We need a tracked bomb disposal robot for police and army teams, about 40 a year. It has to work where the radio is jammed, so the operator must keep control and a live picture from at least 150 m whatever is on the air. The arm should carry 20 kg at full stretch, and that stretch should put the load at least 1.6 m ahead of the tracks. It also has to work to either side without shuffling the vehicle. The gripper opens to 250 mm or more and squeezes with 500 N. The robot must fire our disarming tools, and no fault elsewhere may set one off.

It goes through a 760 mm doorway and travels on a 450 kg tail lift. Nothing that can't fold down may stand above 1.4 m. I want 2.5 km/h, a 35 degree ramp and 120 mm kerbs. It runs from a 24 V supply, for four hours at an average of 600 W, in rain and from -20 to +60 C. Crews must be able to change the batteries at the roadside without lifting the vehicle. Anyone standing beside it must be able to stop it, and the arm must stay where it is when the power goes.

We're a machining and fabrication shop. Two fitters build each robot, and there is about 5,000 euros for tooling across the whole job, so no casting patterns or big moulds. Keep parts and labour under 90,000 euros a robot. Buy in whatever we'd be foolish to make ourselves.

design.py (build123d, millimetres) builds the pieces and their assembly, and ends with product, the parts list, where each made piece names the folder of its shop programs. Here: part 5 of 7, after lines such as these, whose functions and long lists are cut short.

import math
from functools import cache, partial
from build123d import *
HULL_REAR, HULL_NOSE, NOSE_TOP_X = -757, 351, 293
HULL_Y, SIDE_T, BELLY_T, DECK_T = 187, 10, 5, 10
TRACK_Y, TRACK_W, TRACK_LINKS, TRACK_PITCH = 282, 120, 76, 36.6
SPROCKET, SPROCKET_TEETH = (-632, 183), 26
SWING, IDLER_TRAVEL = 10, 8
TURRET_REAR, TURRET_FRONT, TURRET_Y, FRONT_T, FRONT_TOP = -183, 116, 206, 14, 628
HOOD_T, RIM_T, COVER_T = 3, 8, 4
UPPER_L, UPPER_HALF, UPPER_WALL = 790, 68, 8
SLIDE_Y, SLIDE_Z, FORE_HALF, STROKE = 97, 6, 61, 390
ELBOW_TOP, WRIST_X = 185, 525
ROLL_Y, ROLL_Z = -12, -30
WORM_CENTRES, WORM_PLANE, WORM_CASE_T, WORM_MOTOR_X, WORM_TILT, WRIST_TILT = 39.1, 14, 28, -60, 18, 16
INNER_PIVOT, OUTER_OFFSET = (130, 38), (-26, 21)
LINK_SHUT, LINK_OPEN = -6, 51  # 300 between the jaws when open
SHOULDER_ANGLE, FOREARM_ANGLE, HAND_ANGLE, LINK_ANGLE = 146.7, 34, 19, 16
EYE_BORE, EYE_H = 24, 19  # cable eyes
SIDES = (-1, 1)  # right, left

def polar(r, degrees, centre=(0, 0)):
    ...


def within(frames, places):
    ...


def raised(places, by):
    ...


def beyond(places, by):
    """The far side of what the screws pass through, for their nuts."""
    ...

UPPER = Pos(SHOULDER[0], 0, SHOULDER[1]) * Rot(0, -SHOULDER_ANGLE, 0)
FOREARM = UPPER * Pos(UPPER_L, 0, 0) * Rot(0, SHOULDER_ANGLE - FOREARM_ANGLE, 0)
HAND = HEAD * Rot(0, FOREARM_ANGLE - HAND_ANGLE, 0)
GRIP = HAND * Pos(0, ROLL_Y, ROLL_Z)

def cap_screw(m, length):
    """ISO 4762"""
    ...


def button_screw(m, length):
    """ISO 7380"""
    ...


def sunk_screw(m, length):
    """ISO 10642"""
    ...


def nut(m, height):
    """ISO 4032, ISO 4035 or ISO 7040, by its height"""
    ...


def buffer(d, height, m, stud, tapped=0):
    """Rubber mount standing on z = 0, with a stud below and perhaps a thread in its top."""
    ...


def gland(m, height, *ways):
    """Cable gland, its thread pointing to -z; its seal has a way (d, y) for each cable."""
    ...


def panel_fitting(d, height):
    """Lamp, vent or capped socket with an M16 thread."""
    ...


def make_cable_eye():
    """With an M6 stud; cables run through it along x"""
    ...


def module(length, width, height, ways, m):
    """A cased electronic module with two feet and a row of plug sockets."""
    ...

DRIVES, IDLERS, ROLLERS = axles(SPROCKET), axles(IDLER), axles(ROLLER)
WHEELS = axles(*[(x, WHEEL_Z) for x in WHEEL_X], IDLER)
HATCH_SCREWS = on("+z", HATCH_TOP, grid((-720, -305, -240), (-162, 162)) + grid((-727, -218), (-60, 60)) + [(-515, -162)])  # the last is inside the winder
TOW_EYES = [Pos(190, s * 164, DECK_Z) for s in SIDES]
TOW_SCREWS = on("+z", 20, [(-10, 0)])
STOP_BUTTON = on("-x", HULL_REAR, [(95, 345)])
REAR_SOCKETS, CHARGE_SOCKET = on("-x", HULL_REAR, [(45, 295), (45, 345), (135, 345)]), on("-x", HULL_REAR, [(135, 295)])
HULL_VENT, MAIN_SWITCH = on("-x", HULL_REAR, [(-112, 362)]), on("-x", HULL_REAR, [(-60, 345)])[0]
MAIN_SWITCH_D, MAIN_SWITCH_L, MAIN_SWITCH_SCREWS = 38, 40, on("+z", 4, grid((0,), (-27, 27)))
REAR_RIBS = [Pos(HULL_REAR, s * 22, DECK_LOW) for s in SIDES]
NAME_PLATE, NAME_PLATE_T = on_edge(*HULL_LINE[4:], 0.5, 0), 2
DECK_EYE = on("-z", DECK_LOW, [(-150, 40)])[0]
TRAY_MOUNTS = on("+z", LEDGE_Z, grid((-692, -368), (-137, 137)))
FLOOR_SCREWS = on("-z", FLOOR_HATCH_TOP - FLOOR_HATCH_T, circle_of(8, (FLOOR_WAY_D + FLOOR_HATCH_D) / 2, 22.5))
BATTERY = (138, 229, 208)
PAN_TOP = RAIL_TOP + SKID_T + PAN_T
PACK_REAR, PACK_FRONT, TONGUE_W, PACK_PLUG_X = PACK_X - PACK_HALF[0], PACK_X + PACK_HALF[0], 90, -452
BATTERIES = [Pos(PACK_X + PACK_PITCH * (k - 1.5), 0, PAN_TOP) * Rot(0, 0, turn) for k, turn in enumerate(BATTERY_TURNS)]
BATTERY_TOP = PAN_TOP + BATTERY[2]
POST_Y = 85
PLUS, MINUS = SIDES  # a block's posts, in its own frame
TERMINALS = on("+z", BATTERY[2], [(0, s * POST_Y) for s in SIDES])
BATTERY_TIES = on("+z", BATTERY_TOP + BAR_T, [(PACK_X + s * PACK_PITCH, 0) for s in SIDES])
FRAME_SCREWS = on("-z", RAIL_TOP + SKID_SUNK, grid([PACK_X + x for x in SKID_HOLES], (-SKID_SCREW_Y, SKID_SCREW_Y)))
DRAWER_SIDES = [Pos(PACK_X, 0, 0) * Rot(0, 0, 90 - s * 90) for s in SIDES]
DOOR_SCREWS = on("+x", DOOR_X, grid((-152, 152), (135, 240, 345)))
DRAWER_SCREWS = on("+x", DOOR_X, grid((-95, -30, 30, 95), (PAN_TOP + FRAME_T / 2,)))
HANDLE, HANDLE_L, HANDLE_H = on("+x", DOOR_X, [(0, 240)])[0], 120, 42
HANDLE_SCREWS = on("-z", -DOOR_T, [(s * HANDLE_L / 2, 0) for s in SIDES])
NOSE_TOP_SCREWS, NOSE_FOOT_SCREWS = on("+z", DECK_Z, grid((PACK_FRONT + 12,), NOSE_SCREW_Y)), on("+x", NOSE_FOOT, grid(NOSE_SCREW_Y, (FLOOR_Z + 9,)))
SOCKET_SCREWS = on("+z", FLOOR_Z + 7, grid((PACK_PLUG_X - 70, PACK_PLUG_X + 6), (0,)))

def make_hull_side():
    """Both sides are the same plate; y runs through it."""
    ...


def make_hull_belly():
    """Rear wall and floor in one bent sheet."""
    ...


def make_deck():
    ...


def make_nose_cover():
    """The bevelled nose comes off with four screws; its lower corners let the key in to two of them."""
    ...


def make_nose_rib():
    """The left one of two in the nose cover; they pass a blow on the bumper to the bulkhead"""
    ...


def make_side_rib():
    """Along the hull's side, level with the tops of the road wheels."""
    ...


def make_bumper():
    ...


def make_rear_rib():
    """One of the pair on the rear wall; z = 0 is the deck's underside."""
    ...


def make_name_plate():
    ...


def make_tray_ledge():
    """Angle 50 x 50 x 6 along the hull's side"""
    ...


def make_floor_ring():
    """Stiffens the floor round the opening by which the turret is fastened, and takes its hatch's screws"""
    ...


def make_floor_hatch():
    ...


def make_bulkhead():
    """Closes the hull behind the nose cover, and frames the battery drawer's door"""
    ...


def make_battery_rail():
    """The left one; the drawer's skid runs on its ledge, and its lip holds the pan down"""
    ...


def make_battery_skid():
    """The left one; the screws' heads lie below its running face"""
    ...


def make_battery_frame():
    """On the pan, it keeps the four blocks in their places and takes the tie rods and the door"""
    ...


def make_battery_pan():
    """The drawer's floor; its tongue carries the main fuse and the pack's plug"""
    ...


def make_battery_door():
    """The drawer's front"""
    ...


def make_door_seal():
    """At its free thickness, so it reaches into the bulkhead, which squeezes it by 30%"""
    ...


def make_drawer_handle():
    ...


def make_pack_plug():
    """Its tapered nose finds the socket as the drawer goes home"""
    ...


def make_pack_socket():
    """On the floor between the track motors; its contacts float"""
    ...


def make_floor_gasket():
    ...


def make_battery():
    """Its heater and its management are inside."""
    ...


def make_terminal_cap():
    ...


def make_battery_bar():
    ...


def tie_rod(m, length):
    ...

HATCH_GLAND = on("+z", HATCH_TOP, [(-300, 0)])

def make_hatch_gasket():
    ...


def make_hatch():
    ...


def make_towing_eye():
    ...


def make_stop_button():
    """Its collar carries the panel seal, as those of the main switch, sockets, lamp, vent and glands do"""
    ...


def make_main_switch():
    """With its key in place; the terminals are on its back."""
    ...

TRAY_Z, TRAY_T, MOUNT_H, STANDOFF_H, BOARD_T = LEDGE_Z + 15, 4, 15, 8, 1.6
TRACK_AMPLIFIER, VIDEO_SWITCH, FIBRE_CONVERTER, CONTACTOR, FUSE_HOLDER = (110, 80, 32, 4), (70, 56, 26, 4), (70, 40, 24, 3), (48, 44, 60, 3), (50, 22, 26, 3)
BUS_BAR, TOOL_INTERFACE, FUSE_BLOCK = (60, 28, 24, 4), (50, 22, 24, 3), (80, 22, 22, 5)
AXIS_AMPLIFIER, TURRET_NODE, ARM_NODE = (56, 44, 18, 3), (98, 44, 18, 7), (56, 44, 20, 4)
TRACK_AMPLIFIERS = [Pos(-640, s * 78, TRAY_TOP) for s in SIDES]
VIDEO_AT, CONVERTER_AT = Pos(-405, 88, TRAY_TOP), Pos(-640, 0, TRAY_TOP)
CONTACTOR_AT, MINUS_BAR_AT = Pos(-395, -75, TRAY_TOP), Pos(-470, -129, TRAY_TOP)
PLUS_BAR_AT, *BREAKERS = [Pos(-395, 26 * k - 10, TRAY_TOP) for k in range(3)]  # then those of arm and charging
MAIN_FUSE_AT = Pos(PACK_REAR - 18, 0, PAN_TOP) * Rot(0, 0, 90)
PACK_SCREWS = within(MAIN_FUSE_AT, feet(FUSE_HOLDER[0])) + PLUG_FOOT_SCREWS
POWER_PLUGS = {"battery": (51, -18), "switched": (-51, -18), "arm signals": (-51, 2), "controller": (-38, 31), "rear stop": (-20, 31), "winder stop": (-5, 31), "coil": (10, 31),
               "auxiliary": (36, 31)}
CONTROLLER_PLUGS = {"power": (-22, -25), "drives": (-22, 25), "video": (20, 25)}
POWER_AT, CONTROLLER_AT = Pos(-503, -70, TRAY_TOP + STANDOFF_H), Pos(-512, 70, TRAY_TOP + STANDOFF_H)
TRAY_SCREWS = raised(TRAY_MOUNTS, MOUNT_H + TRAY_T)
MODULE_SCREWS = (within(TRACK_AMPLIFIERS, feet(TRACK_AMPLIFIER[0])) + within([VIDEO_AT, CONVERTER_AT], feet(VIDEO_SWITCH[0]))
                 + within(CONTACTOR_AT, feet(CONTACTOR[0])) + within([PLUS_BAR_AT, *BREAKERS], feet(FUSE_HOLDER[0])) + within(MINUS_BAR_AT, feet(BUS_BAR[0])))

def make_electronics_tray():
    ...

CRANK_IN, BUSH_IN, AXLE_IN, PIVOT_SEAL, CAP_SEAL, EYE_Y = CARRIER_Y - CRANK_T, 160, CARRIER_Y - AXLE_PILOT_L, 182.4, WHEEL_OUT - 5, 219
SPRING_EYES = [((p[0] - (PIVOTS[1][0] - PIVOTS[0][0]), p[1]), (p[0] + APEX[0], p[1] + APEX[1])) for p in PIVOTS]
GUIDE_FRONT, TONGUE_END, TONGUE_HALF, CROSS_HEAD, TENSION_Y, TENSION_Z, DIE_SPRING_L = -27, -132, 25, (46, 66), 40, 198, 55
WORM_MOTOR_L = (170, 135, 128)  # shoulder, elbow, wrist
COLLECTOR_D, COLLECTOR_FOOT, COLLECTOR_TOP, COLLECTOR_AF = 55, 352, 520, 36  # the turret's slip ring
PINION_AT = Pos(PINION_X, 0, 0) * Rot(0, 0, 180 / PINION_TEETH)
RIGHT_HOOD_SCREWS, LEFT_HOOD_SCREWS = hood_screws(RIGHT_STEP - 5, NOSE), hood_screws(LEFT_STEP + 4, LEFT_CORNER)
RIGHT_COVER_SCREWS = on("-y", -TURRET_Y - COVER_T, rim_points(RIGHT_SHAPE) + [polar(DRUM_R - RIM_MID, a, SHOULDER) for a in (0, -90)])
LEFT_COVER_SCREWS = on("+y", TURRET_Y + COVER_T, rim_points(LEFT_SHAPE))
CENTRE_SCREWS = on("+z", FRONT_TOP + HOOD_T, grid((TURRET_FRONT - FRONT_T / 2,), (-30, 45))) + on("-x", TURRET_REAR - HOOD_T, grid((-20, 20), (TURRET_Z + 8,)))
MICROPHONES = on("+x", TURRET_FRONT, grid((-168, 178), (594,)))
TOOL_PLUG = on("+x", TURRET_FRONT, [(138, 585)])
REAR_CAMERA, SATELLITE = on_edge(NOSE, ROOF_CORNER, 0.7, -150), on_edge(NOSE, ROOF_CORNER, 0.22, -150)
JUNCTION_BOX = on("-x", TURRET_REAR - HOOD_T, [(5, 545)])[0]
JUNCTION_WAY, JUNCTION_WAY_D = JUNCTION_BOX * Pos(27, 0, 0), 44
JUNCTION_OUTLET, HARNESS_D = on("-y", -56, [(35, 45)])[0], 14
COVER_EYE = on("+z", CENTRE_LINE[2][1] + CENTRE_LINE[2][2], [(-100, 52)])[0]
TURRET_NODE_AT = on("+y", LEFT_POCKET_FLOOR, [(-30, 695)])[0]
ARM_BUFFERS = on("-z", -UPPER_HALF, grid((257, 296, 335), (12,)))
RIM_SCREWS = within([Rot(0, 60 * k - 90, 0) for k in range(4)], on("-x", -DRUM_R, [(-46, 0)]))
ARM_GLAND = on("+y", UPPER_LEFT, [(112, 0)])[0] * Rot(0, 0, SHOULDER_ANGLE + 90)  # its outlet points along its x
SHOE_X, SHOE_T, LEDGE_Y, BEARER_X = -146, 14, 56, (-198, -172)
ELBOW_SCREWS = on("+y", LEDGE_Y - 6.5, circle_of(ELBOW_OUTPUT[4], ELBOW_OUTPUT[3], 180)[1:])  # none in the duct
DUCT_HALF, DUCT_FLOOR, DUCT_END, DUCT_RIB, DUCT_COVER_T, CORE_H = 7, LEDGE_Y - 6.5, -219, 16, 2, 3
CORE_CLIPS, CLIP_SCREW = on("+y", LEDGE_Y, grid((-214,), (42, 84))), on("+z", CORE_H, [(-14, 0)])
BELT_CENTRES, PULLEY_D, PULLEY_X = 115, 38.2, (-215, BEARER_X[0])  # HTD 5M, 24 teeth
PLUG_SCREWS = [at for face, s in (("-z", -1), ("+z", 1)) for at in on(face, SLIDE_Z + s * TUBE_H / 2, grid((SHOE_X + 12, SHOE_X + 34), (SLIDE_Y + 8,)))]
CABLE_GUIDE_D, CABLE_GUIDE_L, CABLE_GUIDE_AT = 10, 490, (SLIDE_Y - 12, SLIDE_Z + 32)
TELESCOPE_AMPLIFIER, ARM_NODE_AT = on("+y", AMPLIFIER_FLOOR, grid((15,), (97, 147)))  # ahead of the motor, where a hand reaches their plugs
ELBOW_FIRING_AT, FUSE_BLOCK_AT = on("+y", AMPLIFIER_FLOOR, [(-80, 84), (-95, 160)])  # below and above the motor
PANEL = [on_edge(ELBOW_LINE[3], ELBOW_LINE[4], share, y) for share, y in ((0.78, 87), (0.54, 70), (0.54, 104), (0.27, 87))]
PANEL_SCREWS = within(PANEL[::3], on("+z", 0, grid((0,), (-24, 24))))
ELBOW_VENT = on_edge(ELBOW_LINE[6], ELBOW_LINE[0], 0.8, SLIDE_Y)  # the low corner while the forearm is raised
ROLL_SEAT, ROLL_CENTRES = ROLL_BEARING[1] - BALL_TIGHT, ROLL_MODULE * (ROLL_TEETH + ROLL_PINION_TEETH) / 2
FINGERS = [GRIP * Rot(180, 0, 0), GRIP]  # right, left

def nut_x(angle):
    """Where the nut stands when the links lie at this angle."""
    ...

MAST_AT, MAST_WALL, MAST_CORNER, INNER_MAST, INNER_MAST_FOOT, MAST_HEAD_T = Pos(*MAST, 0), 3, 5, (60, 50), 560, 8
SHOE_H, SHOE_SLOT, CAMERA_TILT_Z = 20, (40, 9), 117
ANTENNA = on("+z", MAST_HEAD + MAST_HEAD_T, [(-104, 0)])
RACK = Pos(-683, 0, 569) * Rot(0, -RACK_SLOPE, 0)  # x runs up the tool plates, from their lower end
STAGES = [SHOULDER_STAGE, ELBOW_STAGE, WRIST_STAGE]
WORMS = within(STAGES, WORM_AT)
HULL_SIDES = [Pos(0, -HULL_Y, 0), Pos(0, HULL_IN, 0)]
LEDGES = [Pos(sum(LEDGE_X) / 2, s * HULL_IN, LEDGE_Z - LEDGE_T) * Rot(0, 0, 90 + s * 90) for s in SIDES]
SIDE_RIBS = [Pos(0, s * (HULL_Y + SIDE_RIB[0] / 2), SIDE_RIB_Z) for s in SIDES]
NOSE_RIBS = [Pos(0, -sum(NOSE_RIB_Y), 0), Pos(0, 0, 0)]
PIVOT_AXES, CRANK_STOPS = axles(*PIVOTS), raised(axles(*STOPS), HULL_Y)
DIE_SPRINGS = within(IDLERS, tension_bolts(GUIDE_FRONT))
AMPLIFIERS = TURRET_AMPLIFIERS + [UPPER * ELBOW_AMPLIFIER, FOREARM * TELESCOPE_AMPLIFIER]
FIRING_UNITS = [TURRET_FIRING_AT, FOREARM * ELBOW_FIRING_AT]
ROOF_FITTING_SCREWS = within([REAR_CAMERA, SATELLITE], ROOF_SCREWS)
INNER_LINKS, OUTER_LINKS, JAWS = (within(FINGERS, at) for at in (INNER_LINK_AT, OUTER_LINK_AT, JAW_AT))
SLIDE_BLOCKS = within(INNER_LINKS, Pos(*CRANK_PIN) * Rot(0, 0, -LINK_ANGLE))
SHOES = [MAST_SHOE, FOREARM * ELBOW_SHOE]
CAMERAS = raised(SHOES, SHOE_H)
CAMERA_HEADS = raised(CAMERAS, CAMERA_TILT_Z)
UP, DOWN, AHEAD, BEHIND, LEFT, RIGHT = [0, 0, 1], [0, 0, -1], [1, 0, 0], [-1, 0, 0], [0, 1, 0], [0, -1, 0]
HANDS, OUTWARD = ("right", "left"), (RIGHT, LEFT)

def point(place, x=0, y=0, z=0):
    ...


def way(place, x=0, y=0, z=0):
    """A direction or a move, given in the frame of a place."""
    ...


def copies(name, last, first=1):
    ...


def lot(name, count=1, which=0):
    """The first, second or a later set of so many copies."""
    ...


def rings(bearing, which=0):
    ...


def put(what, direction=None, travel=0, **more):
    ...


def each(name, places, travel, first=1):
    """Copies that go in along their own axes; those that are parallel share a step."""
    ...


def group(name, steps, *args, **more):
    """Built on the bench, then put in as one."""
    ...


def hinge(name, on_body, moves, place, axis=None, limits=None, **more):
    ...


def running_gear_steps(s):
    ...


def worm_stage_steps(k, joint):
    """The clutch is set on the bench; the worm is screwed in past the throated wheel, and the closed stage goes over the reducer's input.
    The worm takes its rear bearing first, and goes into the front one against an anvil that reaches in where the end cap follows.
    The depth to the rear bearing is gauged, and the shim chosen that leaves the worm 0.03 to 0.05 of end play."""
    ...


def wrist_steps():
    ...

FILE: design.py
def telescope_steps():
    ahead, behind, up = way(FOREARM, x=1), way(FOREARM, x=-1), way(FOREARM, z=1)
    head = [put("Wrist head-1"), put("Reducer dowel-2", LEFT, 120), put(["Wrist reducer-1", "Wrist reducer output-1", "Wrist reducer input-1"], LEFT, 120), put(lot("Wrist reducer screw", 12), LEFT, 120),
            *worm_stage_steps(2, "Wrist"), put("Head cover-1", LEFT, 20), put(lot("Head cover screw", 5), LEFT, 20)]
    bearer = [put("Screw bearer-1"), put(rings("Screw bearing"), ahead, 20), put("Screw spacer-1", behind, 25), put(rings("Screw bearing", 1), behind, 20),
              put("Slide buffer-1", ahead, 15), put("Cable guide-1", ahead, 35), put(["Telescope motor-1", "Telescope motor shaft-1"], ahead, 55), put(lot("Telescope motor screw", 4), behind, 50)]
    return [put("Inner tube-1"), put("Tube flange-1", ahead, 20), *group("wrist head", head, ahead, 130), put(lot("Flange screw", 6), behind, 40),
            *group("guide", [put("Guide sleeve-1"), put("Slide liner-1", ahead, 45), put("Wiper lip-1", ahead, 15), put("Wiper plate-1", ahead, 15), put(lot("Wiper screw", 4), ahead, 20)], behind, 560),
            *group("tube plug", [put("Tube plug-1"), put("Screw guard-1", ahead, 25)], behind, 460), *each("Plug screw", within(FOREARM, PLUG_SCREWS), 20), put("Slide shoe-1", behind, 20),
            put(["Lead screw-1", "Lead nut-1"], behind, 470), put(lot("Lead nut screw", 4), behind, 80), *group("screw bearer", bearer, behind, 470),
            put(lot("Pulley key", 2), LEFT, 50), put(lot("Pulley", 2), behind, 25), put(lot("Pulley washer", 2), behind, 10), put(lot("Pulley screw", 2), behind, 20),
            put("Toothed belt-1", in_place="wound")]  # it goes on together with its pulleys


def amplifier_steps(first, last, out, travel):
    return [put(copies("Axis amplifier", last, first), out, travel), put(copies("Amplifier screw", 2 * last, 2 * first - 1), out, travel)]


def node_steps(name, k, travel):
    return [put(f"{name} node-1", LEFT, travel), put(lot("Node screw", 2, k), LEFT, travel)]


def firing_steps(k, travel):
    return [put(f"Tool interface-{k + 1}", LEFT, travel), put(lot("Interface screw", 2, k), LEFT, travel)]


def turret_steps():
    keyed = [put(["Turret motor-1", "Turret motor shaft-1"]), put("Turret key-1", way(PINION_AT, x=1), 20)]
    motor = [put("Turret motor bracket-1"), *group("turret motor", keyed, UP, 60), put(lot("Turret motor screw", 4), DOWN, 70), put("Turret pinion-1", DOWN, 55),
             put("Pinion washer-1", DOWN, 20), put("Pinion screw-1", DOWN, 35), put("Slip ring fork-1", AHEAD, 30), put(lot("Fork screw", 2), UP, 20)]
    cover = [put("Centre cover-1"), put("Cable eye-2", UP, 15), put("Cable eye nut-1", DOWN, 15)]
    cup = [put("Bearing cup-1"), put(rings("Cross bearing"), LEFT, 70), put("Cross shaft-1", LEFT, 110), put(rings("Shoulder bearing"), LEFT, 170)]
    right_hood = [put("Right hood-1"), put("Right rim-1", RIGHT, 20), put("Rear camera-1", way(REAR_CAMERA, z=1), 20), put("Satellite antenna-1", way(SATELLITE, z=1), 20),
                  *each("Roof screw", ROOF_FITTING_SCREWS, 30)]
    return [put("Turret floor-1"), put("Turret ring-1", DOWN, 20), put(["Slewing outer ring-1", "Slewing inner ring-1"], DOWN, 40), put(lot("Slewing outer screw", 12), DOWN, 55),
            put("Turret post-1", DOWN, 80), put("Sun gear-1", UP, 30), put(lot("Sun screw", 8), UP, 55), put(lot("Floor dowel", 4), UP, 30), *group("turret drive", motor, UP, 60),
            put(lot("Motor bracket screw", 3), DOWN, 80), put("Left cheek-1", UP, 280), put("Turret front-1", AHEAD, 60),
            put(lot("Front foot screw", 4), DOWN, 80), *group("centre cover", cover, UP, 340), *each("Centre screw", CENTRE_SCREWS, 20),
            put(["Shoulder reducer-1", "Shoulder reducer output-1", "Shoulder reducer input-1"], RIGHT, 440), put(lot("Reducer screw", 12), RIGHT, 300),
            *group("upper arm", upper_arm_steps(), RIGHT, 280), put("Trunnion-1", RIGHT, 130), put(lot("Arm hub screw", 12), RIGHT, 160), put("Right cheek-1", path=[[0, 0, 10], [0, -200, 0]]),
            put(lot("Cheek screw", 4), DOWN, 80), put(lot("Front screw", 2), AHEAD, 50), *group("bearing cup", cup, RIGHT, 300), put(lot("Cup screw", 6), RIGHT, 130),
            put("Right seam-1", in_place="poured"), put("Left seam-1", in_place="poured"),
            *worm_stage_steps(0, "Shoulder"), *amplifier_steps(1, 2, LEFT, 140), *node_steps("Turret", 0, 140), *firing_steps(0, 140), put("Drum cap-1", LEFT, 130), put(lot("Drum cap screw", 3), LEFT, 25),
            *group("right hood", right_hood, RIGHT, 160), *group("left hood", [put("Left hood-1"), put("Left rim-1", LEFT, 20)], LEFT, 130),
            *each("Hood screw", RIGHT_HOOD_SCREWS + LEFT_HOOD_SCREWS, 20), put("Right cover-1", RIGHT, 20), put("Left cover-1", LEFT, 20),
            *each("Cover screw", RIGHT_COVER_SCREWS + LEFT_COVER_SCREWS, 20), put("Loudspeaker-1", RIGHT, 60), put(lot("Speaker screw", 4), RIGHT, 35),
            put("Junction grommet-1", BEHIND, 15), put("Junction box-1", BEHIND, 20), put(lot("Junction screw", 4), BEHIND, 100), put("Front camera-1", AHEAD, 60), put(lot("Front camera screw", 2), AHEAD, 60),
            put(lot("Microphone", 2), AHEAD, 30), put("Tool socket-1", AHEAD, 30)]


def slewing_steps():
    """The base is screwed down first; the turret is lowered onto its dowels, and fastened from below through the floor's opening."""
    base = [put("Turret base-1"), put(lot("Base dowel", 2, 1), UP, 25), put("Base seal-1", DOWN, 20)]
    return [put(lot("Base dowel", 2), UP, 25), *group("turret base", base, UP, 20), put(lot("Base screw", 14), UP, 30), *group("turret", turret_steps(), UP, 60),
            put(lot("Slewing inner screw", 12), DOWN, 320), put(["Turret slip ring-1", "Turret slip ring rotor-1"], DOWN, 430), put(lot("Turret slip ring screw", 4), DOWN, 310),
            put("Cable eye-1", path=[[0, 0, -60], [520, 0, 0]]), put("Floor gasket-1", DOWN, 20), put("Floor hatch-1", DOWN, 20), put(lot("Floor screw", 8), DOWN, 30)]


def battery_steps():
    """The pack slides in from the front and plugs itself in, with the robot on its tracks; six screws hold its door, and four the nose cover."""
    door = [put("Battery door-1"), put("Door seal-1", BEHIND, 10), put("Drawer handle-1", AHEAD, 20), put(lot("Handle screw", 2), BEHIND, 25)]
    pack = [put("Battery pan-1"), put("Battery frame-1", UP, 20), put(lot("Battery skid", 2), DOWN, 15), put(lot("Frame screw", 10), DOWN, 25),
            put(["Main fuse-1", "Pack plug-1"], UP, 20), put(lot("Pack screw", 4), UP, 40), put(lot("Battery", 4), UP, 20),
            put(lot("Tie rod", 2), UP, 240), put("Battery bar-1", UP, 30), put(lot("Battery nut", 2), UP, 20), put(lot("Terminal cap", 8), UP, 20),
            *group("battery door", door, AHEAD, 30), put(lot("Drawer screw", 4), AHEAD, 25)]
    nose = [put("Nose cover-1"), put(lot("Nose rib", 2), BEHIND, 100), put("Bumper-1", AHEAD, 20), put("Name plate-1", way(NAME_PLATE, z=1), 10)]
    return [*group("battery pack", pack, AHEAD, 840), put(lot("Door screw", 6), AHEAD, 100),
            *group("nose", nose, AHEAD, 100), put(lot("Nose top screw", 2), UP, 30), put(lot("Nose foot screw", 2), AHEAD, 90)]


def upper_arm_steps():
    leading = way(UPPER, z=-1)
    return [put("Upper arm-1"), put("Reducer dowel-1", LEFT, 25), put(["Elbow reducer-1", "Elbow reducer output-1", "Elbow reducer input-1"], LEFT, 80),
            put(lot("Elbow reducer screw", 15), LEFT, 30), *worm_stage_steps(1, "Elbow"), *amplifier_steps(3, 3, RIGHT, 80), put("Arm gland-1", LEFT, 15),
            put("Harness cover-1", leading, 15), put(lot("Harness cover screw", 4), leading, 20), *each("Rim screw", within(UPPER, RIM_SCREWS), 15),
            *each("Arm buffer", within(UPPER, ARM_BUFFERS), 20),
            put("Upper arm lid-1", RIGHT, 25), put(lot("Lid screw", 16), RIGHT, 25), put(lot("Lid edge screw", 9), RIGHT, 25)]


def arm_steps():
    return [put("Elbow housing-1", LEFT, 30), put(lot("Elbow screw", len(ELBOW_SCREWS)), LEFT, 120), *amplifier_steps(4, 4, LEFT, 110), *node_steps("Arm", 1, 110),
            *firing_steps(1, 110), put("Fuse block-1", LEFT, 110), put(lot("Fuse block screw", 2), LEFT, 110),
            put("Duct cover-1", LEFT, 100), put(lot("Duct screw", 5), LEFT, 100), put(lot("Core clip", 2), LEFT, 100), put(lot("Clip screw", 2), LEFT, 100),
            *group("telescope", telescope_steps(), LEFT, 130), put(lot("Bearer screw", 3), LEFT, 100), put(lot("Sleeve screw", 6), RIGHT, 30),
            put("Elbow cover-1", LEFT, 20), put(lot("Elbow cover screw", 10), LEFT, 20), *each("Status lamp", within(FOREARM, PANEL[:1]), 20),
            put(lot("Elbow socket", 2) + ["Accessory socket-1"], way(FOREARM * PANEL[0], z=1), 20), *each("Panel screw", within(FOREARM, PANEL_SCREWS), 20),
            put("Elbow vent-1", way(FOREARM * ELBOW_VENT, z=1), 20), put("Lead seal-1", way(FOREARM, z=1), 15), *wrist_steps()]


def camera_steps(k):
    up = way(SHOES[k], z=1)
    return [put(f"Camera shoe-{k + 1}", up, 20), put(lot("Shoe screw", 2, k), up, 35), put([f"Camera {part}-{k + 1}" for part in ("base", "yoke", "head")], up, 30),
            put(f"Shoe lock screw-{k + 1}", RIGHT, 45)]


def hull_steps():
    tray = [put("Electronics tray-1"), put(lot("Track amplifier", 2) + ["Video switch-1", "Fibre converter-1", "Main contactor-1", "Minus bar-1"], UP, 20),
            put(["Plus bar-1", "Arm breaker-1", "Charge breaker-1"], UP, 20), put(lot("Module screw", len(MODULE_SCREWS)), UP, 70),
            put(lot("Board spacer", 8), UP, 70), put(["Power board-1", "Controller board-1"], UP, 70), put(lot("Board screw", 8), UP, 70)]
    steps = [put("Hull belly-1"), put("Floor ring-1", UP, 300), put(lot("Battery rail", 2), UP, 300), put("Bulkhead-1", UP, 20), put("Hull side-1", RIGHT, 20), put("Hull side-2", LEFT, 20),
             put(lot("Tray ledge", 2), UP, 140), put(lot("Pivot boss", 4), UP, 260), put("Side rib-1", RIGHT, 10), put("Side rib-2", LEFT, 10),
             put("Deck-1", UP, 20), put(lot("Rear rib", 2), BEHIND, 20),
             *running_gear_steps(0), *running_gear_steps(1), put("Pack socket-1", UP, 300), put(lot("Socket screw", 2), UP, 300),
             put("Stop button-1", BEHIND, 60), put("Stop button nut-1", path=[[70, 0, 0], [0, 0, 90]]), put(lot("Rear socket", 3) + ["Charge socket-1", "Hull vent-1"], BEHIND, 20),
             put("Main switch-1", BEHIND, 50), put(lot("Main switch screw", 2), BEHIND, 20),
             *group("mast", [put("Mast-1"), put("Mast foot-1", DOWN, 170)], BEHIND, 110), put(lot("Mast foot screw", 2), UP, 30), put(lot("Bolt sleeve", 2), BEHIND, 80), put(lot("Mast bolt", 2), BEHIND, 100),
             put(lot("Mast nut", 2), path=[[20, 0, 0], [0, 70, 0], [60, 0, 0], [0, 0, 120]])]
    return steps + [put(lot("Tray mount", 4), UP, 140), *group("electronics", tray, UP, 130), put(lot("Tray screw", 4), UP, 130),
                    put(lot("Towing eye", 2), UP, 20), put(lot("Towing eye screw", 2), UP, 50)]


def hatch_steps():
    return [put("Hatch gasket-1", UP, 20), put("Hatch-1", UP, 20), put(lot("Hatch screw", 11), UP, 25), put("Hatch gland-1", UP, 20)]


def deck_steps():
    up = way(RACK, z=1)
    winder = [put("Winder base-1"), put("Winder hood-1", UP, 20), put("Winder side-1", RIGHT, 20), put("Winder side-2", LEFT, 20), put("Rack beam-1", UP, 130),
              put(lot("Rack bracket", 6), UP, 130), put("Fibre guide-1", BEHIND, 90), put("Fibre guide nut-1", path=[[20, 0, 0], [0, 0, -90]]), put("Fibre nozzle-1", BEHIND, 20), put("Winder grommet-1", AHEAD, 15),
              put(["Fibre reel-1", "Reel carriage-1", "Reel drum-1"], DOWN, 230), put(lot("Reel screw", 3), RIGHT, 25), put(["Winder switch-1", "Red button-1"], RIGHT, 20), put(lot("Switch screw", 2), RIGHT, 35)]
    inner = [put("Inner mast-1"), put("Mast head-1", UP, 20), put("Mast liner-2", DOWN, 420), put("Mast liner-1", DOWN, 90)]
    return [*group("winder", winder, UP, 60), put(lot("Winder screw", 5), UP, 30), put(lot("Rack mount", 12), up, 20), put(lot("Rack plate", 6), up, 20), put(lot("Rack screw", 12), up, 20),
            put("Stowed tool-1", way(RACK, x=1), 90), *group("inner mast", inner, UP, 450), put(lot("Pin sleeve", 2), LEFT, 65), put(lot("Mast pin", 2), LEFT, 78), put(lot("Mast pin nut", 2), RIGHT, 25),
            put("Cable chain-1", BEHIND, 20), *[put(f"Chain screw-{k + 1}", path=[[-9, 0, 0], [0, 50 * SIDES[k % 2], 0]]) for k in range(4)],
            put("Radio-1", BEHIND, 40), put(lot("Radio screw", 2), UP, 25), put("Antenna-1", UP, 20),
            *camera_steps(0)]


# ---------------------------------------------------------------- joints

def running_gear_joints(s):
    side, first = HANDS[s], 5 * s
    joints = [hinge(f"{side} track", "hull", f"{side} sprocket", raised(DRIVES, TRACK_Y)[s], LEFT),
              hinge(f"{side} roller", "hull", f"{side} roller", raised(ROLLERS, TRACK_Y)[s], LEFT),
              {"name": f"{side} tensioner", "type": "slide", "on": "hull", "moves": f"{side} slider", "at": point(IDLERS[s], z=TENSION_Z), "axis": AHEAD, "range": [-IDLER_TRAVEL, 0]}]
    joints += [hinge(f"{side} suspension {k}", "hull", f"{side} crank {k}", raised(PIVOT_AXES, CRANK_IN)[2 * s + k - 1], LEFT, (0, SWING)) for k in (1, 2)]
    carriers = {"wheel 1": "hull", "wheel 2": f"{side} crank 1", "wheel 3": f"{side} crank 2", "wheel 4": "hull", "idler": f"{side} slider"}
    return joints + [hinge(f"{side} {wheel}", carrier, f"{side} {wheel}", raised(WHEELS, TRACK_Y)[first + k], LEFT) for k, (wheel, carrier) in enumerate(carriers.items())]


def track_couples(s):
    side = HANDS[s]
    wheels = {**{f"wheel {k}": f"Wheel-{5 * s + k}" for k in range(1, 5)}, "idler": f"Wheel-{5 * s + 5}", "roller": f"Return roller-{s + 1}"}
    return [{"follows": f"{side} {joint}", "drive": f"{side} track", "between": [wheel, f"Sprocket-{s + 1}"], "belt": f"Track chain-{s + 1}"} for joint, wheel in wheels.items()]


def finger_joints(s):
    side = HANDS[s]
    return [hinge(f"{side} inner link", "gripper", f"{side} inner link", INNER_LINKS[s]), hinge(f"{side} outer link", "gripper", f"{side} outer link", OUTER_LINKS[s]),
            hinge(f"{side} jaw", f"{side} inner link", f"{side} jaw", JAWS[s]),
            {"name": f"{side} slide block", "type": "slide", "on": "grip nut", "moves": f"{side} slide block", "at": point(SLIDE_BLOCKS[s]), "axis": way(FINGERS[s], y=1)}]


def finger_loops(s):
    side = HANDS[s]
    return [{"between": [f"{side} outer link", f"{side} jaw"], "at": point(JAWS[s], *OUTER_OFFSET), "axis": way(GRIP, z=1)},
            {"between": [f"{side} slide block", f"{side} inner link"], "at": point(SLIDE_BLOCKS[s]), "axis": way(GRIP, z=1)}]


def camera_joints(k, name, on_body):
    return [hinge(f"{name} camera pan", on_body, f"{name} yoke", raised(CAMERAS, 20)[k], limits=(-180, 180)),
            hinge(f"{name} camera tilt", f"{name} yoke", f"{name} camera", CAMERA_HEADS[k] * Pos(0, -30, 0), RIGHT, (-30, 90))]


def drive(joint, fixed, moving, rated, peak, speed, brake=True):
    return {"joint": joint, "by": [fixed, moving], "rated": rated, "peak": peak, "speed": speed, "brake": brake}


def suspension_springs(s):
    side = HANDS[s]
    anchors, y = ("hull", f"{side} crank 1"), SIDES[s] * EYE_Y
    return [{"copy": f"Suspension spring-{2 * s + k + 1}", "from": [anchors[k], [a[0], y, a[1]]], "to": [f"{side} crank {k + 1}", [b[0], y, b[1]]]} for k, (a, b) in enumerate(SPRING_EYES)] + [
        {"copy": f"Die spring-{k + 1}", "from": ["hull", point(DIE_SPRINGS[k])], "to": [f"{side} slider", point(DIE_SPRINGS[k], z=DIE_SPRING_L)]} for k in (2 * s, 2 * s + 1)]


# ---------------------------------------------------------------- cables

WORLD = Location()
POWER_RED, EARTH_BLUE, SIGNAL_GREY = "red rubber", "blue rubber", "grey rubber"


def run(body, frame, *points):
    return [(body, Vector(point(frame, *p))) for p in points]


def plug(body, frame, size, k, rise=14, depth=5, aside=(0, 0)):
    """Out of the k-th socket of a module."""
    length, width, height, ways = size
    u, v = (k - (ways - 1) / 2) * length / ways + aside[0], width / 2 - 8 + aside[1]
    return run(body, frame, (u, v, height - depth), (u, v, height + rise))


def cable(d, *runs, finish="black rubber"):
    """Straight legs from corner to corner, with a bend of three diameters at each."""
    corners = [corner for part in runs for corner in part]
    legs = [b[1] - a[1] for a, b in zip(corners, corners[1:])]
    room = [leg.length * (0.48 if 0 < k < len(legs) - 1 else 0.95) for k, leg in enumerate(legs)]
    stations = [(*corners[0], legs[0].normalized())]
    for k, (body, p) in enumerate(corners[1:-1]):
        a, b = legs[k].normalized(), legs[k + 1].normalized()
        reach = min(3 * d * max(1, math.tan(math.radians(a.get_angle(b) / 2))), *room[k:k + 2])
        stations += [(body, p - a * reach, a), (body, p + b * reach, b)]
    stations.append((*corners[-1], legs[-1].normalized()))
    return {"d": d, "finish": finish, "through": [[body, [round(v, 1) for v in p], [round(v, 3) for v in heading]] for body, p, heading in stations]}


hull, turret, upper_arm = partial(run, "hull", WORLD), partial(run, "turret", WORLD), partial(run, "upper arm", UPPER)
forearm, inner_tube, wrist = partial(run, "forearm", FOREARM), partial(run, "inner tube", FOREARM), partial(run, "wrist", HAND)
minus_bar, contactor, video, converter = (partial(plug, "hull", *module) for module in (
    (MINUS_BAR_AT, BUS_BAR), (CONTACTOR_AT, CONTACTOR), (VIDEO_AT, VIDEO_SWITCH), (CONVERTER_AT, FIBRE_CONVERTER)))
main_fuse, plus_bar, arm_breaker, charge_breaker = (partial(plug, "hull", at, FUSE_HOLDER) for at in (MAIN_FUSE_AT, PLUS_BAR_AT, *BREAKERS))
right_amplifier, left_amplifier = (partial(plug, "hull", at, TRACK_AMPLIFIER) for at in TRACK_AMPLIFIERS)

turret_amplifier, shoulder_amplifier, elbow_amplifier, telescope_amplifier = (
    partial(plug, body, at, AXIS_AMPLIFIER) for body, at in zip(("turret", "turret", "upper arm", "forearm"), AMPLIFIERS))
turret_node, arm_node = partial(plug, "turret", TURRET_NODE_AT, TURRET_NODE), partial(plug, "forearm", FOREARM * ARM_NODE_AT, ARM_NODE)
turret_firing, elbow_firing = (partial(plug, body, at, TOOL_INTERFACE) for body, at in zip(("turret", "forearm"), FIRING_UNITS))
fuse_block = partial(plug, "forearm", FOREARM * FUSE_BLOCK_AT, FUSE_BLOCK)


def board_plug(name, aside=0):
    board, (x, y) = (POWER_AT, POWER_PLUGS[name]) if name in POWER_PLUGS else (CONTROLLER_AT, CONTROLLER_PLUGS[name])
    return run("hull", board, (x, y + aside, BOARD_T + 8), (x, y + aside, BOARD_T + 33))


def battery_post(k, pole, toward):
    """Out through the side of the cap, toward the nose or the rear."""
    x, y, z = point(BATTERIES[k], 0, pole * POST_Y, BATTERY[2] + 7)
    return hull(*[(x + toward * reach, y, z) for reach in (9, 45)])


def pack_plug(side, rise):
    return hull(*[(PACK_PLUG_X + 18, 12 * side, PAN_TOP + 30 + z) for z in (0, rise)])


def pack_socket(side):
    """Up between the track motors, and through the tray."""
    return hull((PACK_PLUG_X - 14, 12 * side, PAN_TOP + 32), (PACK_PLUG_X - 14, 12 * side, PAN_TOP + 62), (PACK_PLUG_X - 7, 17 * side, 250))


def main_switch(u, v):
    return run("hull", MAIN_SWITCH, (u, v, -MAIN_SWITCH_L), (u, v, -MAIN_SWITCH_L - 25))


def inside(body, fitting, depth, u=0):
    """Away from the back of a panel fitting."""
    return run(body, fitting, (u, 0, -depth), (u, 0, -depth - 16))


def to_slip_ring(y, z):
    """Through the eye under the deck, well above the batteries, to the turret slip ring's foot."""
    eye = (DECK_EYE * Pos(0, 0, EYE_H)).position + Vector(0, y, z)
    return hull((eye.X - 70, eye.Y, eye.Z), (eye.X + 35, eye.Y, eye.Z), (*polar(COLLECTOR_D / 2, 160 - 2.2 * y), eye.Z))


def slip_ring_rotor(x, y, rise):
    return turret((x, y, COLLECTOR_TOP), (x, y, COLLECTOR_TOP + rise))


def junction(u, v):
    """From the box's terminals through the grommet."""
    return run("turret", JUNCTION_WAY, (u, v, 14), (u, v, -14))


def motor_tail(body, k, reach):
    return run(body, WORMS[k], *[(0, 0, WORM_MOTOR_X - WORM_MOTOR_L[k] - z) for z in (reach, 0)])


def encoder_lead(body, k):
    return run(body, STAGES[k], (-26, -40, WORM_CASE_T + 2), (-11, -40, WORM_CASE_T + 2))


def up_the_mast(y, rise):
    """From the rear socket through the cable chain."""
    return hull((HULL_REAR - 14, 45, 293 + rise), (-800, 35, 296 + rise), (-830, -90, 360 + rise), (-848, -140, 470 + 4 * rise), (-841, y / 2 - 66, 536 + 2 * rise), (-841, y, 545 + 2 * rise), (-861, y, 590), (-861, y, 975), (-842, y, 1005))


def pack_cables():
    """25 mm2, all on the drawer."""
    red, blue = partial(cable, 10, finish=POWER_RED), partial(cable, 10, finish=EARTH_BLUE)
    top, behind = BATTERY_TOP + 7, PACK_REAR + 3
    return [
        cable(10, battery_post(0, MINUS, 1)[:1], battery_post(1, PLUS, -1)[:1]),
        cable(10, battery_post(2, PLUS, 1)[:1], battery_post(3, MINUS, -1)[:1]),
        blue(battery_post(1, MINUS, 1)[:1], battery_post(2, MINUS, -1)[:1]),
        red(battery_post(3, PLUS, -1), hull((100, -107, top), (-184, -107, top)), battery_post(0, PLUS, 1)[::-1]),
        red(battery_post(0, PLUS, -1)[:1], hull((behind, -POST_Y, top), (behind, -22, top), (behind, -22, 250)), main_fuse(0, 45)[::-1]),
        red(main_fuse(2, 40), pack_plug(1, 36)[::-1]),
        blue(battery_post(1, MINUS, -1), hull((-195, -63, top), (-295, -63, top), (behind, -12, top), (behind, 52, top), (behind, 52, 262), (-400, 10, 240)), pack_plug(-1, 56)[::-1]),
    ]


def power_cables():
    """25 mm2 (d 10) from the pack's socket to the first track amplifier; 16 mm2 (d 8) on to the second and to the turret."""
    red, blue = partial(cable, finish=POWER_RED), partial(cable, finish=EARTH_BLUE)
    motor = lambda s: run("hull", Pos(-498 - 20 * s, s * 105, SPROCKET[1]) * Rot(s * 45, 0, 0), (0, 0, 150), (0, 0, 55))
    return [
        red(10, pack_socket(1), hull((-470, 17, 372)), plus_bar(0, 61)[::-1]),
        blue(10, pack_socket(-1), hull((-459, -17, 318), (-464, -60, 356)), minus_bar(2, 47)[::-1]),
        red(10, plus_bar(2, 64), hull((-574, -34, 364)), main_switch(0, -9)[::-1]),
        red(10, main_switch(-9, 5), hull((-600, -76, 366)), contactor(0, 30)[::-1]),
        red(10, contactor(1, 38), hull((-470, -46, 374)), right_amplifier(3, 42)[::-1]),
        red(8, right_amplifier(3, 30, aside=(-6, 0)), left_amplifier(3, 30)[::-1]),
        blue(10, minus_bar(0, 36), hull((-566, -108, 330)), right_amplifier(2, 30)[::-1]),
        blue(8, right_amplifier(2, 42, aside=(-6, 0)), left_amplifier(2, 42)[::-1]),
        red(8, contactor(2, 26), arm_breaker(2, 56)[::-1]),
        red(8, arm_breaker(0, 34), hull((-340, 40, 358)), to_slip_ring(4.3, -4)),
        blue(8, minus_bar(0, 66), hull((-366, -68, 372), (-310, -24, 360)), to_slip_ring(-4.3, -4)),
        red(5, contactor(0, 16), board_plug("battery", -3.6)[::-1]),
        blue(5, minus_bar(0, 18), board_plug("battery", 3.6)[::-1]),
        blue(3, main_switch(2, 13), hull((-660, -62, 324)), right_amplifier(2, 10, aside=(-6, 0))[::-1]),  # for its low-voltage cut-off
        red(4, plus_bar(1, 16), charge_breaker(1, 16)[::-1]),
        red(4, charge_breaker(0, 18), hull((-560, 120, 334), (-710, 136, 308)), inside("hull", CHARGE_SOCKET[0], 8, -3)[::-1]),
        blue(4, left_amplifier(2, 16, aside=(6, 0)), hull((-684, 130, 308)), inside("hull", CHARGE_SOCKET[0], 8, 3)[::-1]),
        # Three phases of 10 mm2, with pairs for brake and encoder
        cable(18, right_amplifier(0, 58, 0), hull((-572, 12, 374)), motor(-1)),
        cable(18, left_amplifier(0, 58, 0), hull((-572, 26, 366)), motor(1)),
    ]


def hull_cables():
    grey, red = partial(cable, finish=SIGNAL_GREY), partial(cable, finish=POWER_RED)
    return [
        grey(4, inside("hull", STOP_BUTTON[0], 40), hull((-650, 40, 352), (-592, -12, 338)), board_plug("rear stop")[::-1]),
        grey(3, board_plug("coil"), hull((-440, -70, 330), (-419, -75, 330))),
        grey(4, board_plug("controller"), board_plug("power")[::-1]),
        grey(4, board_plug("drives"), hull((-600, 94, 334)), left_amplifier(1)[::-1]),
        grey(4, left_amplifier(1, 14, aside=(-6, 0)), right_amplifier(1)[::-1]),
        grey(4, board_plug("video"), video(0)[::-1]),
        grey(4, video(1, 30), hull((-566, 40, 338)), converter(2, 20)[::-1]),
        cable(5, video(2, 40), hull((-690, 135, 350)), inside("hull", REAR_SOCKETS[2], 8)[::-1]),
        cable(5, converter(0, 30), inside("hull", REAR_SOCKETS[1], 8)[::-1]),
        # To the turret: CAN and 12 V, and Ethernet
        grey(4, board_plug("arm signals"), hull((-540, -56, 344), (-470, -14, 344), (-352, 40, 366)), to_slip_ring(-4.5, 4.5)),
        grey(4, video(3, 30), hull((-300, 74, 360)), to_slip_ring(0, 5.5)),
        # 24 V joins the cables to mast and reel in their plugs
        red(3, board_plug("auxiliary"), hull((-580, -22, 322)), converter(0, 12, aside=(5, 0))[::-1]),
        red(3, board_plug("switched"), hull((-582, -48, 340)), converter(1, 12, aside=(5, 0))[::-1]),
        # Reel and its stop switch
        cable(6, converter(1, 24), hull((-432, 28, 384), (-300, 2.5, 360), (-300, 2.5, 441), (-340, 0, 441), (-392, 0, 441), (-400, -150, 448), (-469.2, -150, 496))),
        grey(3, hull((-380, -201, 447), (-372, -201, 462), (-345, -198, 462), (-335, -150, 412), (-300, -60, 412), (-300, -28, 432), (-300, -3.5, 432), (-300, -3.5, 372),
                     (-348, -20, 356), (-470, -28, 334)), board_plug("winder stop")[::-1]),
        # Mast
        cable(5, converter(0, 18, aside=(-5, 0)), hull((-705, 34, 312)), inside("hull", REAR_SOCKETS[0], 8)[::-1]),
        cable(5, up_the_mast(-184, 0), hull((-841, -212, 1018), (-826, -228, 1060), (-815, -232, 1084), (-812, -216, 1092))),
        cable(5, up_the_mast(-172, 5), hull((-841, -148, 1016), (-866, -140, 990), (-896, -140, 965), (-896, -158, 960))),
        cable(2, run("hull", MAST_AT * ANTENNA[0], (0, 0, -MAST_HEAD_T - 12), (0, 0, -MAST_HEAD_T))),
        # The optical fibre trails behind
        cable(2, hull((-545, 0, 453), (-580, 0, 462), (-1140, 0, 462), (-1500, 0, 440), (-2000, 0, 380)), finish="#e8641e plastic"),
    ]


def turret_cables():
    grey = partial(cable, finish=SIGNAL_GREY)
    outlet, eye, arm_gland = JUNCTION_BOX * JUNCTION_OUTLET, COVER_EYE * Pos(0, 0, EYE_H), UPPER * ARM_GLAND
    return [
        cable(8, slip_ring_rotor(-12, 6, 26), turret((-106, 66, 538)), junction(6, 11)[::-1], finish=POWER_RED),
        cable(8, slip_ring_rotor(-12, -4, 34), turret((-104, 60, 534)), junction(2, 2)[::-1], finish=EARTH_BLUE),
        grey(4, slip_ring_rotor(0, 12, 14), turret((-60, 58, 532), (-140, 70, 526)), junction(13, 10)[::-1]),
        grey(4, slip_ring_rotor(12, 8, 24), turret((-26, 66, 540), (-20, 102, 575), (-16, 118, 626)), turret_node(4)[::-1]),
        # 2 x 10 mm2 and CAN to the amplifiers; phases, brake and encoder from each to its motor
        cable(11, junction(8, -9), turret((-120, 54, 588), (-52, 48, 554), (-70, 156, 540)), turret_amplifier(0, 50)[::-1]),
        cable(9, turret_amplifier(2, 26), shoulder_amplifier(0, 26)[::-1]),
        cable(9, turret_amplifier(1, 36), turret((-48, 140, 538), (-40, 20, 580), (-76.5, 0, 600))),
        cable(10, shoulder_amplifier(2, 40), turret((-32, 130, 558), (-28, -22, 558), (-66, -108, 562), (-86, -116, 596)), motor_tail("turret", 0, 52)),
        grey(3, shoulder_amplifier(1), turret((-32, 88, 542), (-36, -64, 534), (110, -146, 640)), encoder_lead("turret", 0)),
        # The turret node: 12 V and CAN, the arm's Ethernet, cameras and sound
        grey(4, junction(15, -1), turret((-126, 70, 542), (-50, 70, 542), (-52, 106, 564), (-66, 112, 650)), turret_node(0)[::-1]),
        grey(4, junction(16, -6), turret((-130, 68, 551), (-48, 62, 540), (-52, 104, 572), (-40, 108, 650)), turret_node(1)[::-1]),
        grey(4, turret((106, 0, 560), (70, 0, 560), (-16, 56, 544), (-24, 96, 550), (-4, 126, 624)), turret_node(5)[::-1]),
        grey(4, turret((-106, -162, 553), (-106, -130, 553), (-44, -80, 530), (-38, 112, 542), (-30, 138, 628)), turret_node(2)[::-1]),
        grey(4, inside("turret", REAR_CAMERA, 0), turret((-62, -146, 680), (-36, -66, 544), (-50, 46, 536), (-42, 126, 542), (-40, 118, 650)), turret_node(3)[::-1]),
        grey(3, inside("turret", MICROPHONES[0], FRONT_T), turret((-28, -96, 554), (-32, 108, 528), (6, 110, 628)), turret_node(6, aside=(-2, 0))[::-1]),
        grey(3, inside("turret", MICROPHONES[1], FRONT_T), turret((40, 140, 670)), turret_node(6, aside=(2, 0))[::-1]),
        # The turret's firing unit has a fused lead of its own, and a screened pair straight to its socket
        grey(4, junction(-3, 10), turret((-130, 52, 526), (-62, 58, 523), (-41, 94, 535), (-27, 126, 530)), turret_firing(0, 17)[::-1]),
        grey(4, turret_firing(2, 29), inside("turret", TOOL_PLUG[0], FRONT_T)[::-1]),
        cable(5, run("turret", REAR_CAMERA, (-12, -44, 49), (-12, -44, 26), (30, -42, 12)), run("turret", SATELLITE, (-70, -14, 12), (-42, -12, 12))),
        # The arm's harness is 775 long. As the arm comes down it slides through the eye and winds onto the hub, and takes up 720 at the lowest.
        cable(HARNESS_D, run("turret", outlet, (0, 0, -4), (0, 0, 50)), turret((-300, 40, 662), (-324, 40, 728), (-272, 44, 790), (-195, 50, 788)),
              run("turret", eye, (-44, 0, 0), (22, 0, 0)), turret((-52, 50, 757), (-16, 48, 757), (6, 46, 730), (6, 45, 684), (30, 44, 659), (66, 43, 659)),
              run("upper arm", arm_gland, (86, 0, 13), (14, 0, 13))),
    ]


def from_gland(u, v, y):
    """A core of the harness comes out of the gland and turns along the upper arm; u and v are its place in the bundle."""
    return upper_arm((112 + u, 24, v), (112 + u, y + u, v))


def through_elbow(u, v):
    """A core goes through the elbow's centre tube, along the duct, behind the screw bearer and under its motor; u and v are its place in the tube."""
    before, row, low, high = 2 * v - u, 2 * u + v, DUCT_FLOOR + 3.2, LEDGE_Y + CORE_H / 2
    x = CORE_CLIPS[0].position.X + row
    return (upper_arm((556, -33, 5 + before), (610, -40, 37 + before), (UPPER_L + before, -44 - u, 40 + before), (UPPER_L + v, -44 - u, -u), (UPPER_L + v, 0, -u))
            + forearm((u, low + u, v), (-30, low + u, row), (-70, low, row), (-198 + row / 2, low, row), (x, 60, row + 6), (x, high, 34), (x, high, 122 - row)))


def to_fuse_block(row):
    """Up behind the block, and down into its first socket."""
    return forearm((-156 + row, 59, 123.6 - row), (-156 + row, 59, 157), (-156 + row, 88 - row, 157)) + fuse_block(0, 20 - row, aside=(-row, 0))[::-1]


def arm_cables():
    grey = partial(cable, finish=SIGNAL_GREY)
    bypass = lambda v, z: from_gland(-1.7, v, -35) + upper_arm((450, -36, z), (520, -36, z))
    return [
        # 2 x 2.5 mm2 and CAN to the elbow's amplifier
        *[cable(d, from_gland(1.7, v, -26), elbow_amplifier(1, 22, aside=(v, 0))[::-1], finish=finish) for d, v, finish in (
            (2.8, -3.2, POWER_RED), (2.4, 0, SIGNAL_GREY), (2.8, 3.2, EARTH_BLUE))],
        # 2 x 2.5 mm2 and Ethernet pass it unbroken, and CAN goes on from it: these four fill 42% of the centre tube
        cable(2.8, bypass(-3.2, 0.2), through_elbow(1.6, -1.6), to_fuse_block(3.2), finish=POWER_RED),
        cable(2.8, bypass(0, 3.4), through_elbow(-1.6, -1.6), to_fuse_block(-3.2), finish=EARTH_BLUE),
        grey(2.4, elbow_amplifier(2, 30), upper_arm((510, -32, 10)), through_elbow(-1.6, 1.6), to_fuse_block(0)),
        grey(3, bypass(3.2, 6.6), through_elbow(1.6, 1.6), forearm((-160, 59, 114), (-60, 59, 114), (-36, 68, 114), (-12, 68, 114), (-12, 88, 114)), arm_node(0, 22, aside=(-3, 0))[::-1]),
        cable(7, elbow_amplifier(0, 20), upper_arm((522, -22, -8), (540, -18, -8)), motor_tail("upper arm", 1, 28)),
        grey(3, elbow_amplifier(0, 32, aside=(0, 4)), upper_arm((507, -32, -8), (560, -35, -8), (600, -40, -44), (720, -38, -44)), encoder_lead("upper arm", 1)),
        cable(6, telescope_amplifier(1, 44), forearm((10, SLIDE_Y, SLIDE_Z + BELT_CENTRES), (-22, SLIDE_Y, SLIDE_Z + BELT_CENTRES))),
        # From the fuse block: 2 x 1.5 mm2 and CAN to the telescope, 2 x 0.5 mm2 to the firing unit (with CAN) and to the node
        cable(6, fuse_block(3, 60), forearm((-50, 128, 96)), telescope_amplifier(0, 50)[::-1]),
        grey(4, fuse_block(2, 58), elbow_firing(0, 56)[::-1]),
        grey(4, fuse_block(4, 16), forearm((-10, 84, 157)), arm_node(2, 18)[::-1]),
        # A screened pair straight to each tool socket
        *[grey(3, elbow_firing(k, 20 - 5 * k), forearm((-40, 90 - 5 * k, 97), (50, 90 - 5 * k, 100)), inside("forearm", FOREARM * PANEL[3 - k], 8)[::-1]) for k in (1, 2)],
        grey(4, arm_node(3, 16), inside("forearm", FOREARM * PANEL[0], 8)[::-1]),
        grey(3, arm_node(3, 30, aside=(-3.6, 0)), inside("forearm", FOREARM * PANEL[3], 8)[::-1]),
        grey(4, arm_node(0, 26, aside=(3, 0)), forearm((-30, 92, 166)), run("forearm", SHOES[1], (0, 0, -20), (0, 0, SHOE_SLOT[1] + 0.5))),
        # 2 x 1.5 mm2, CAN and Ethernet for the hand; the node's Ethernet joins it in its plug. A loop above the screw's guard rolls through half the stroke
        grey(3, arm_node(1, 34), forearm((-30, 100, 168), (-92, 100, 168)), fuse_block(1, 22, aside=(4.8, 0))[::-1]),
        cable(6.5, fuse_block(1, 44), forearm((-236, 100, 165), (-236, *CABLE_GUIDE_AT), (316, *CABLE_GUIDE_AT), (316, 124, 27)),
              inner_tube((100, 124, 27), (100, 72, 27), (290, 72, 27), (318, 76, 27)), run("inner tube", WORMS[2], (18, 0, WORM_MOTOR_X - WORM_MOTOR_L[2]))),
        grey(3, run("inner tube", WORMS[2], (0, -26, -130), (0, -36, -118)), inner_tube((449, 118, 46)), encoder_lead("inner tube", 2)),
        cable(6.5, run("inner tube", WORMS[2], (-18.4, -18.4, -160), (-28, -38, -140)), inner_tube((425, 122, 30), (480, 134, 13), (WRIST_X, 134.5, SLIDE_Z), (WRIST_X, 80, SLIDE_Z)),
              wrist((0, 4, 0), (-18, -10, 20), (-119, -10, 20), (-119, ROLL_Y, ROLL_Z + 18))),
        cable(5.5, wrist((-100, ROLL_Y, ROLL_Z + 18), (-100, ROLL_Y, 4), (-115, -58, 4), (-115, ROLL_Y - ROLL_CENTRES, ROLL_Z + 21))),
        grey(2.8, run("gripper", GRIP, (-60, 0, 14), (-53, 0, 21.5), (73, 0, 21.5), (86, 0, 20.5), (95.5, 0, 21), (96, 0, 34.5), (100, 0, 37))),
        cable(5.5, run("gripper", GRIP, (-66, 0, 10), (-62, 0, 12.5))),  # from the rotor into the jaw motor's cap
    ]


JAWS_SHUT, JAWS_OPEN = (round(nut_x(a) - nut_x(LINK_ANGLE), 2) for a in (LINK_SHUT, LINK_OPEN))
ELBOW_ANGLE, PITCH_ANGLE = 180 - SHOULDER_ANGLE + FOREARM_ANGLE, HAND_ANGLE - FOREARM_ANGLE
WORM_JOINTS = (("shoulder", "turret", 55), ("elbow", "upper arm", -45), ("wrist", "inner tube", 30))

if __name__ == "__main__":
    assembly = Compound(children=[
        make_hull_belly(),  # Hull belly-1
        *[at * make_hull_side() for at in HULL_SIDES],  # Hull side
        make_deck(),  # Deck-1
        *[at * make_side_rib() for at in SIDE_RIBS],  # Side rib
        make_bulkhead(),  # Bulkhead-1
        make_nose_cover(),  # Nose cover-1
        *[at * make_nose_rib() for at in NOSE_RIBS],  # Nose rib
        *[at * sunk_screw(6, 20) for at in NOSE_TOP_SCREWS],  # Nose top screw
        *[at * cap_screw(6, 25) for at in NOSE_FOOT_SCREWS],  # Nose foot screw
        Pos(HULL_NOSE, 0, 250) * make_bumper(),  # Bumper-1
        *[at * make_rear_rib() for at in REAR_RIBS],  # Rear rib
        NAME_PLATE * make_name_plate(),  # Name plate-1
        *[at * make_tray_ledge() for at in LEDGES],  # Tray ledge
        make_floor_ring(),  # Floor ring-1
        make_floor_gasket(),  # Floor gasket-1
        make_floor_hatch(),  # Floor hatch-1
        *[at * button_screw(6, 20) for at in FLOOR_SCREWS],  # Floor screw
        *[at * make_battery_rail() for at in DRAWER_SIDES],  # Battery rail
        *[at * make_battery_skid() for at in DRAWER_SIDES],  # Battery skid
        make_battery_frame(),  # Battery frame-1
        *[at * sunk_screw(5, 16) for at in FRAME_SCREWS],  # Frame screw
        *[at * make_battery() for at in BATTERIES],  # Battery
        *[at * make_terminal_cap() for at in within(BATTERIES, TERMINALS)],  # Terminal cap
        make_battery_pan(),  # Battery pan-1
        *[at * tie_rod(6, 222) for at in raised(BATTERY_TIES, 9)],  # Tie rod
        make_battery_bar(),  # Battery bar-1
        *[at * nut(6, 7) for at in BATTERY_TIES],  # Battery nut
        MAIN_FUSE_AT * module(*FUSE_HOLDER, 4),  # Main fuse-1
        make_pack_plug(),  # Pack plug-1
        *[at * cap_screw(4, 8) for at in PACK_SCREWS],  # Pack screw
        make_pack_socket(),  # Pack socket-1
        *[at * cap_screw(5, 12) for at in SOCKET_SCREWS],  # Socket screw
        make_battery_door(),  # Battery door-1
        make_door_seal(),  # Door seal-1
        *[at * cap_screw(5, 16) for at in DRAWER_SCREWS],  # Drawer screw
        *[at * cap_screw(8, 20) for at in DOOR_SCREWS],  # Door screw
        HANDLE * make_drawer_handle(),  # Drawer handle-1
        *[at * button_screw(6, 16) for at in within(HANDLE, HANDLE_SCREWS)],  # Handle screw
        make_hatch_gasket(),  # Hatch gasket-1
        make_hatch(),  # Hatch-1
        *[at * cap_screw(6, 16) for at in HATCH_SCREWS],  # Hatch screw
        *[at * gland(20, 22, (6, 2.5), (3, -3.5)) for at in HATCH_GLAND],  # Hatch gland
        *[at * make_towing_eye() for at in TOW_EYES],  # Towing eye
        *[at * cap_screw(10, 30) for at in within(TOW_EYES, TOW_SCREWS)],  # Towing eye screw
        *[at * make_stop_button() for at in STOP_BUTTON],  # Stop button
        *[at * nut(22, 4) for at in beyond(STOP_BUTTON, BELLY_T)],  # Stop button nut
        *[at * panel_fitting(17, 14) for at in REAR_SOCKETS],  # Rear socket
        *[at * panel_fitting(19, 16) for at in CHARGE_SOCKET],  # Charge socket
        MAIN_SWITCH * make_main_switch(),  # Main switch-1
        *[at * button_screw(4, 10) for at in within(MAIN_SWITCH, MAIN_SWITCH_SCREWS)],  # Main switch screw
        *[at * make_cable_eye() for at in (DECK_EYE, COVER_EYE)],  # Cable eye
        *[at * nut(6, 5.2) for at in beyond(COVER_EYE, HOOD_T)],  # Cable eye nut
        *[at * panel_fitting(15, 7) for at in HULL_VENT],  # Hull vent
        *[at * buffer(20, MOUNT_H, 6, 6, 7) for at in TRAY_MOUNTS],  # Tray mount
        make_electronics_tray(),  # Electronics tray-1
        *[at * cap_screw(6, 10) for at in TRAY_SCREWS],  # Tray screw
        *[at * module(*TRACK_AMPLIFIER, 4) for at in TRACK_AMPLIFIERS],  # Track amplifier
        VIDEO_AT * module(*VIDEO_SWITCH, 4),  # Video switch-1
        CONVERTER_AT * module(*FIBRE_CONVERTER, 4),  # Fibre converter-1
        CONTACTOR_AT * module(*CONTACTOR, 4),  # Main contactor-1
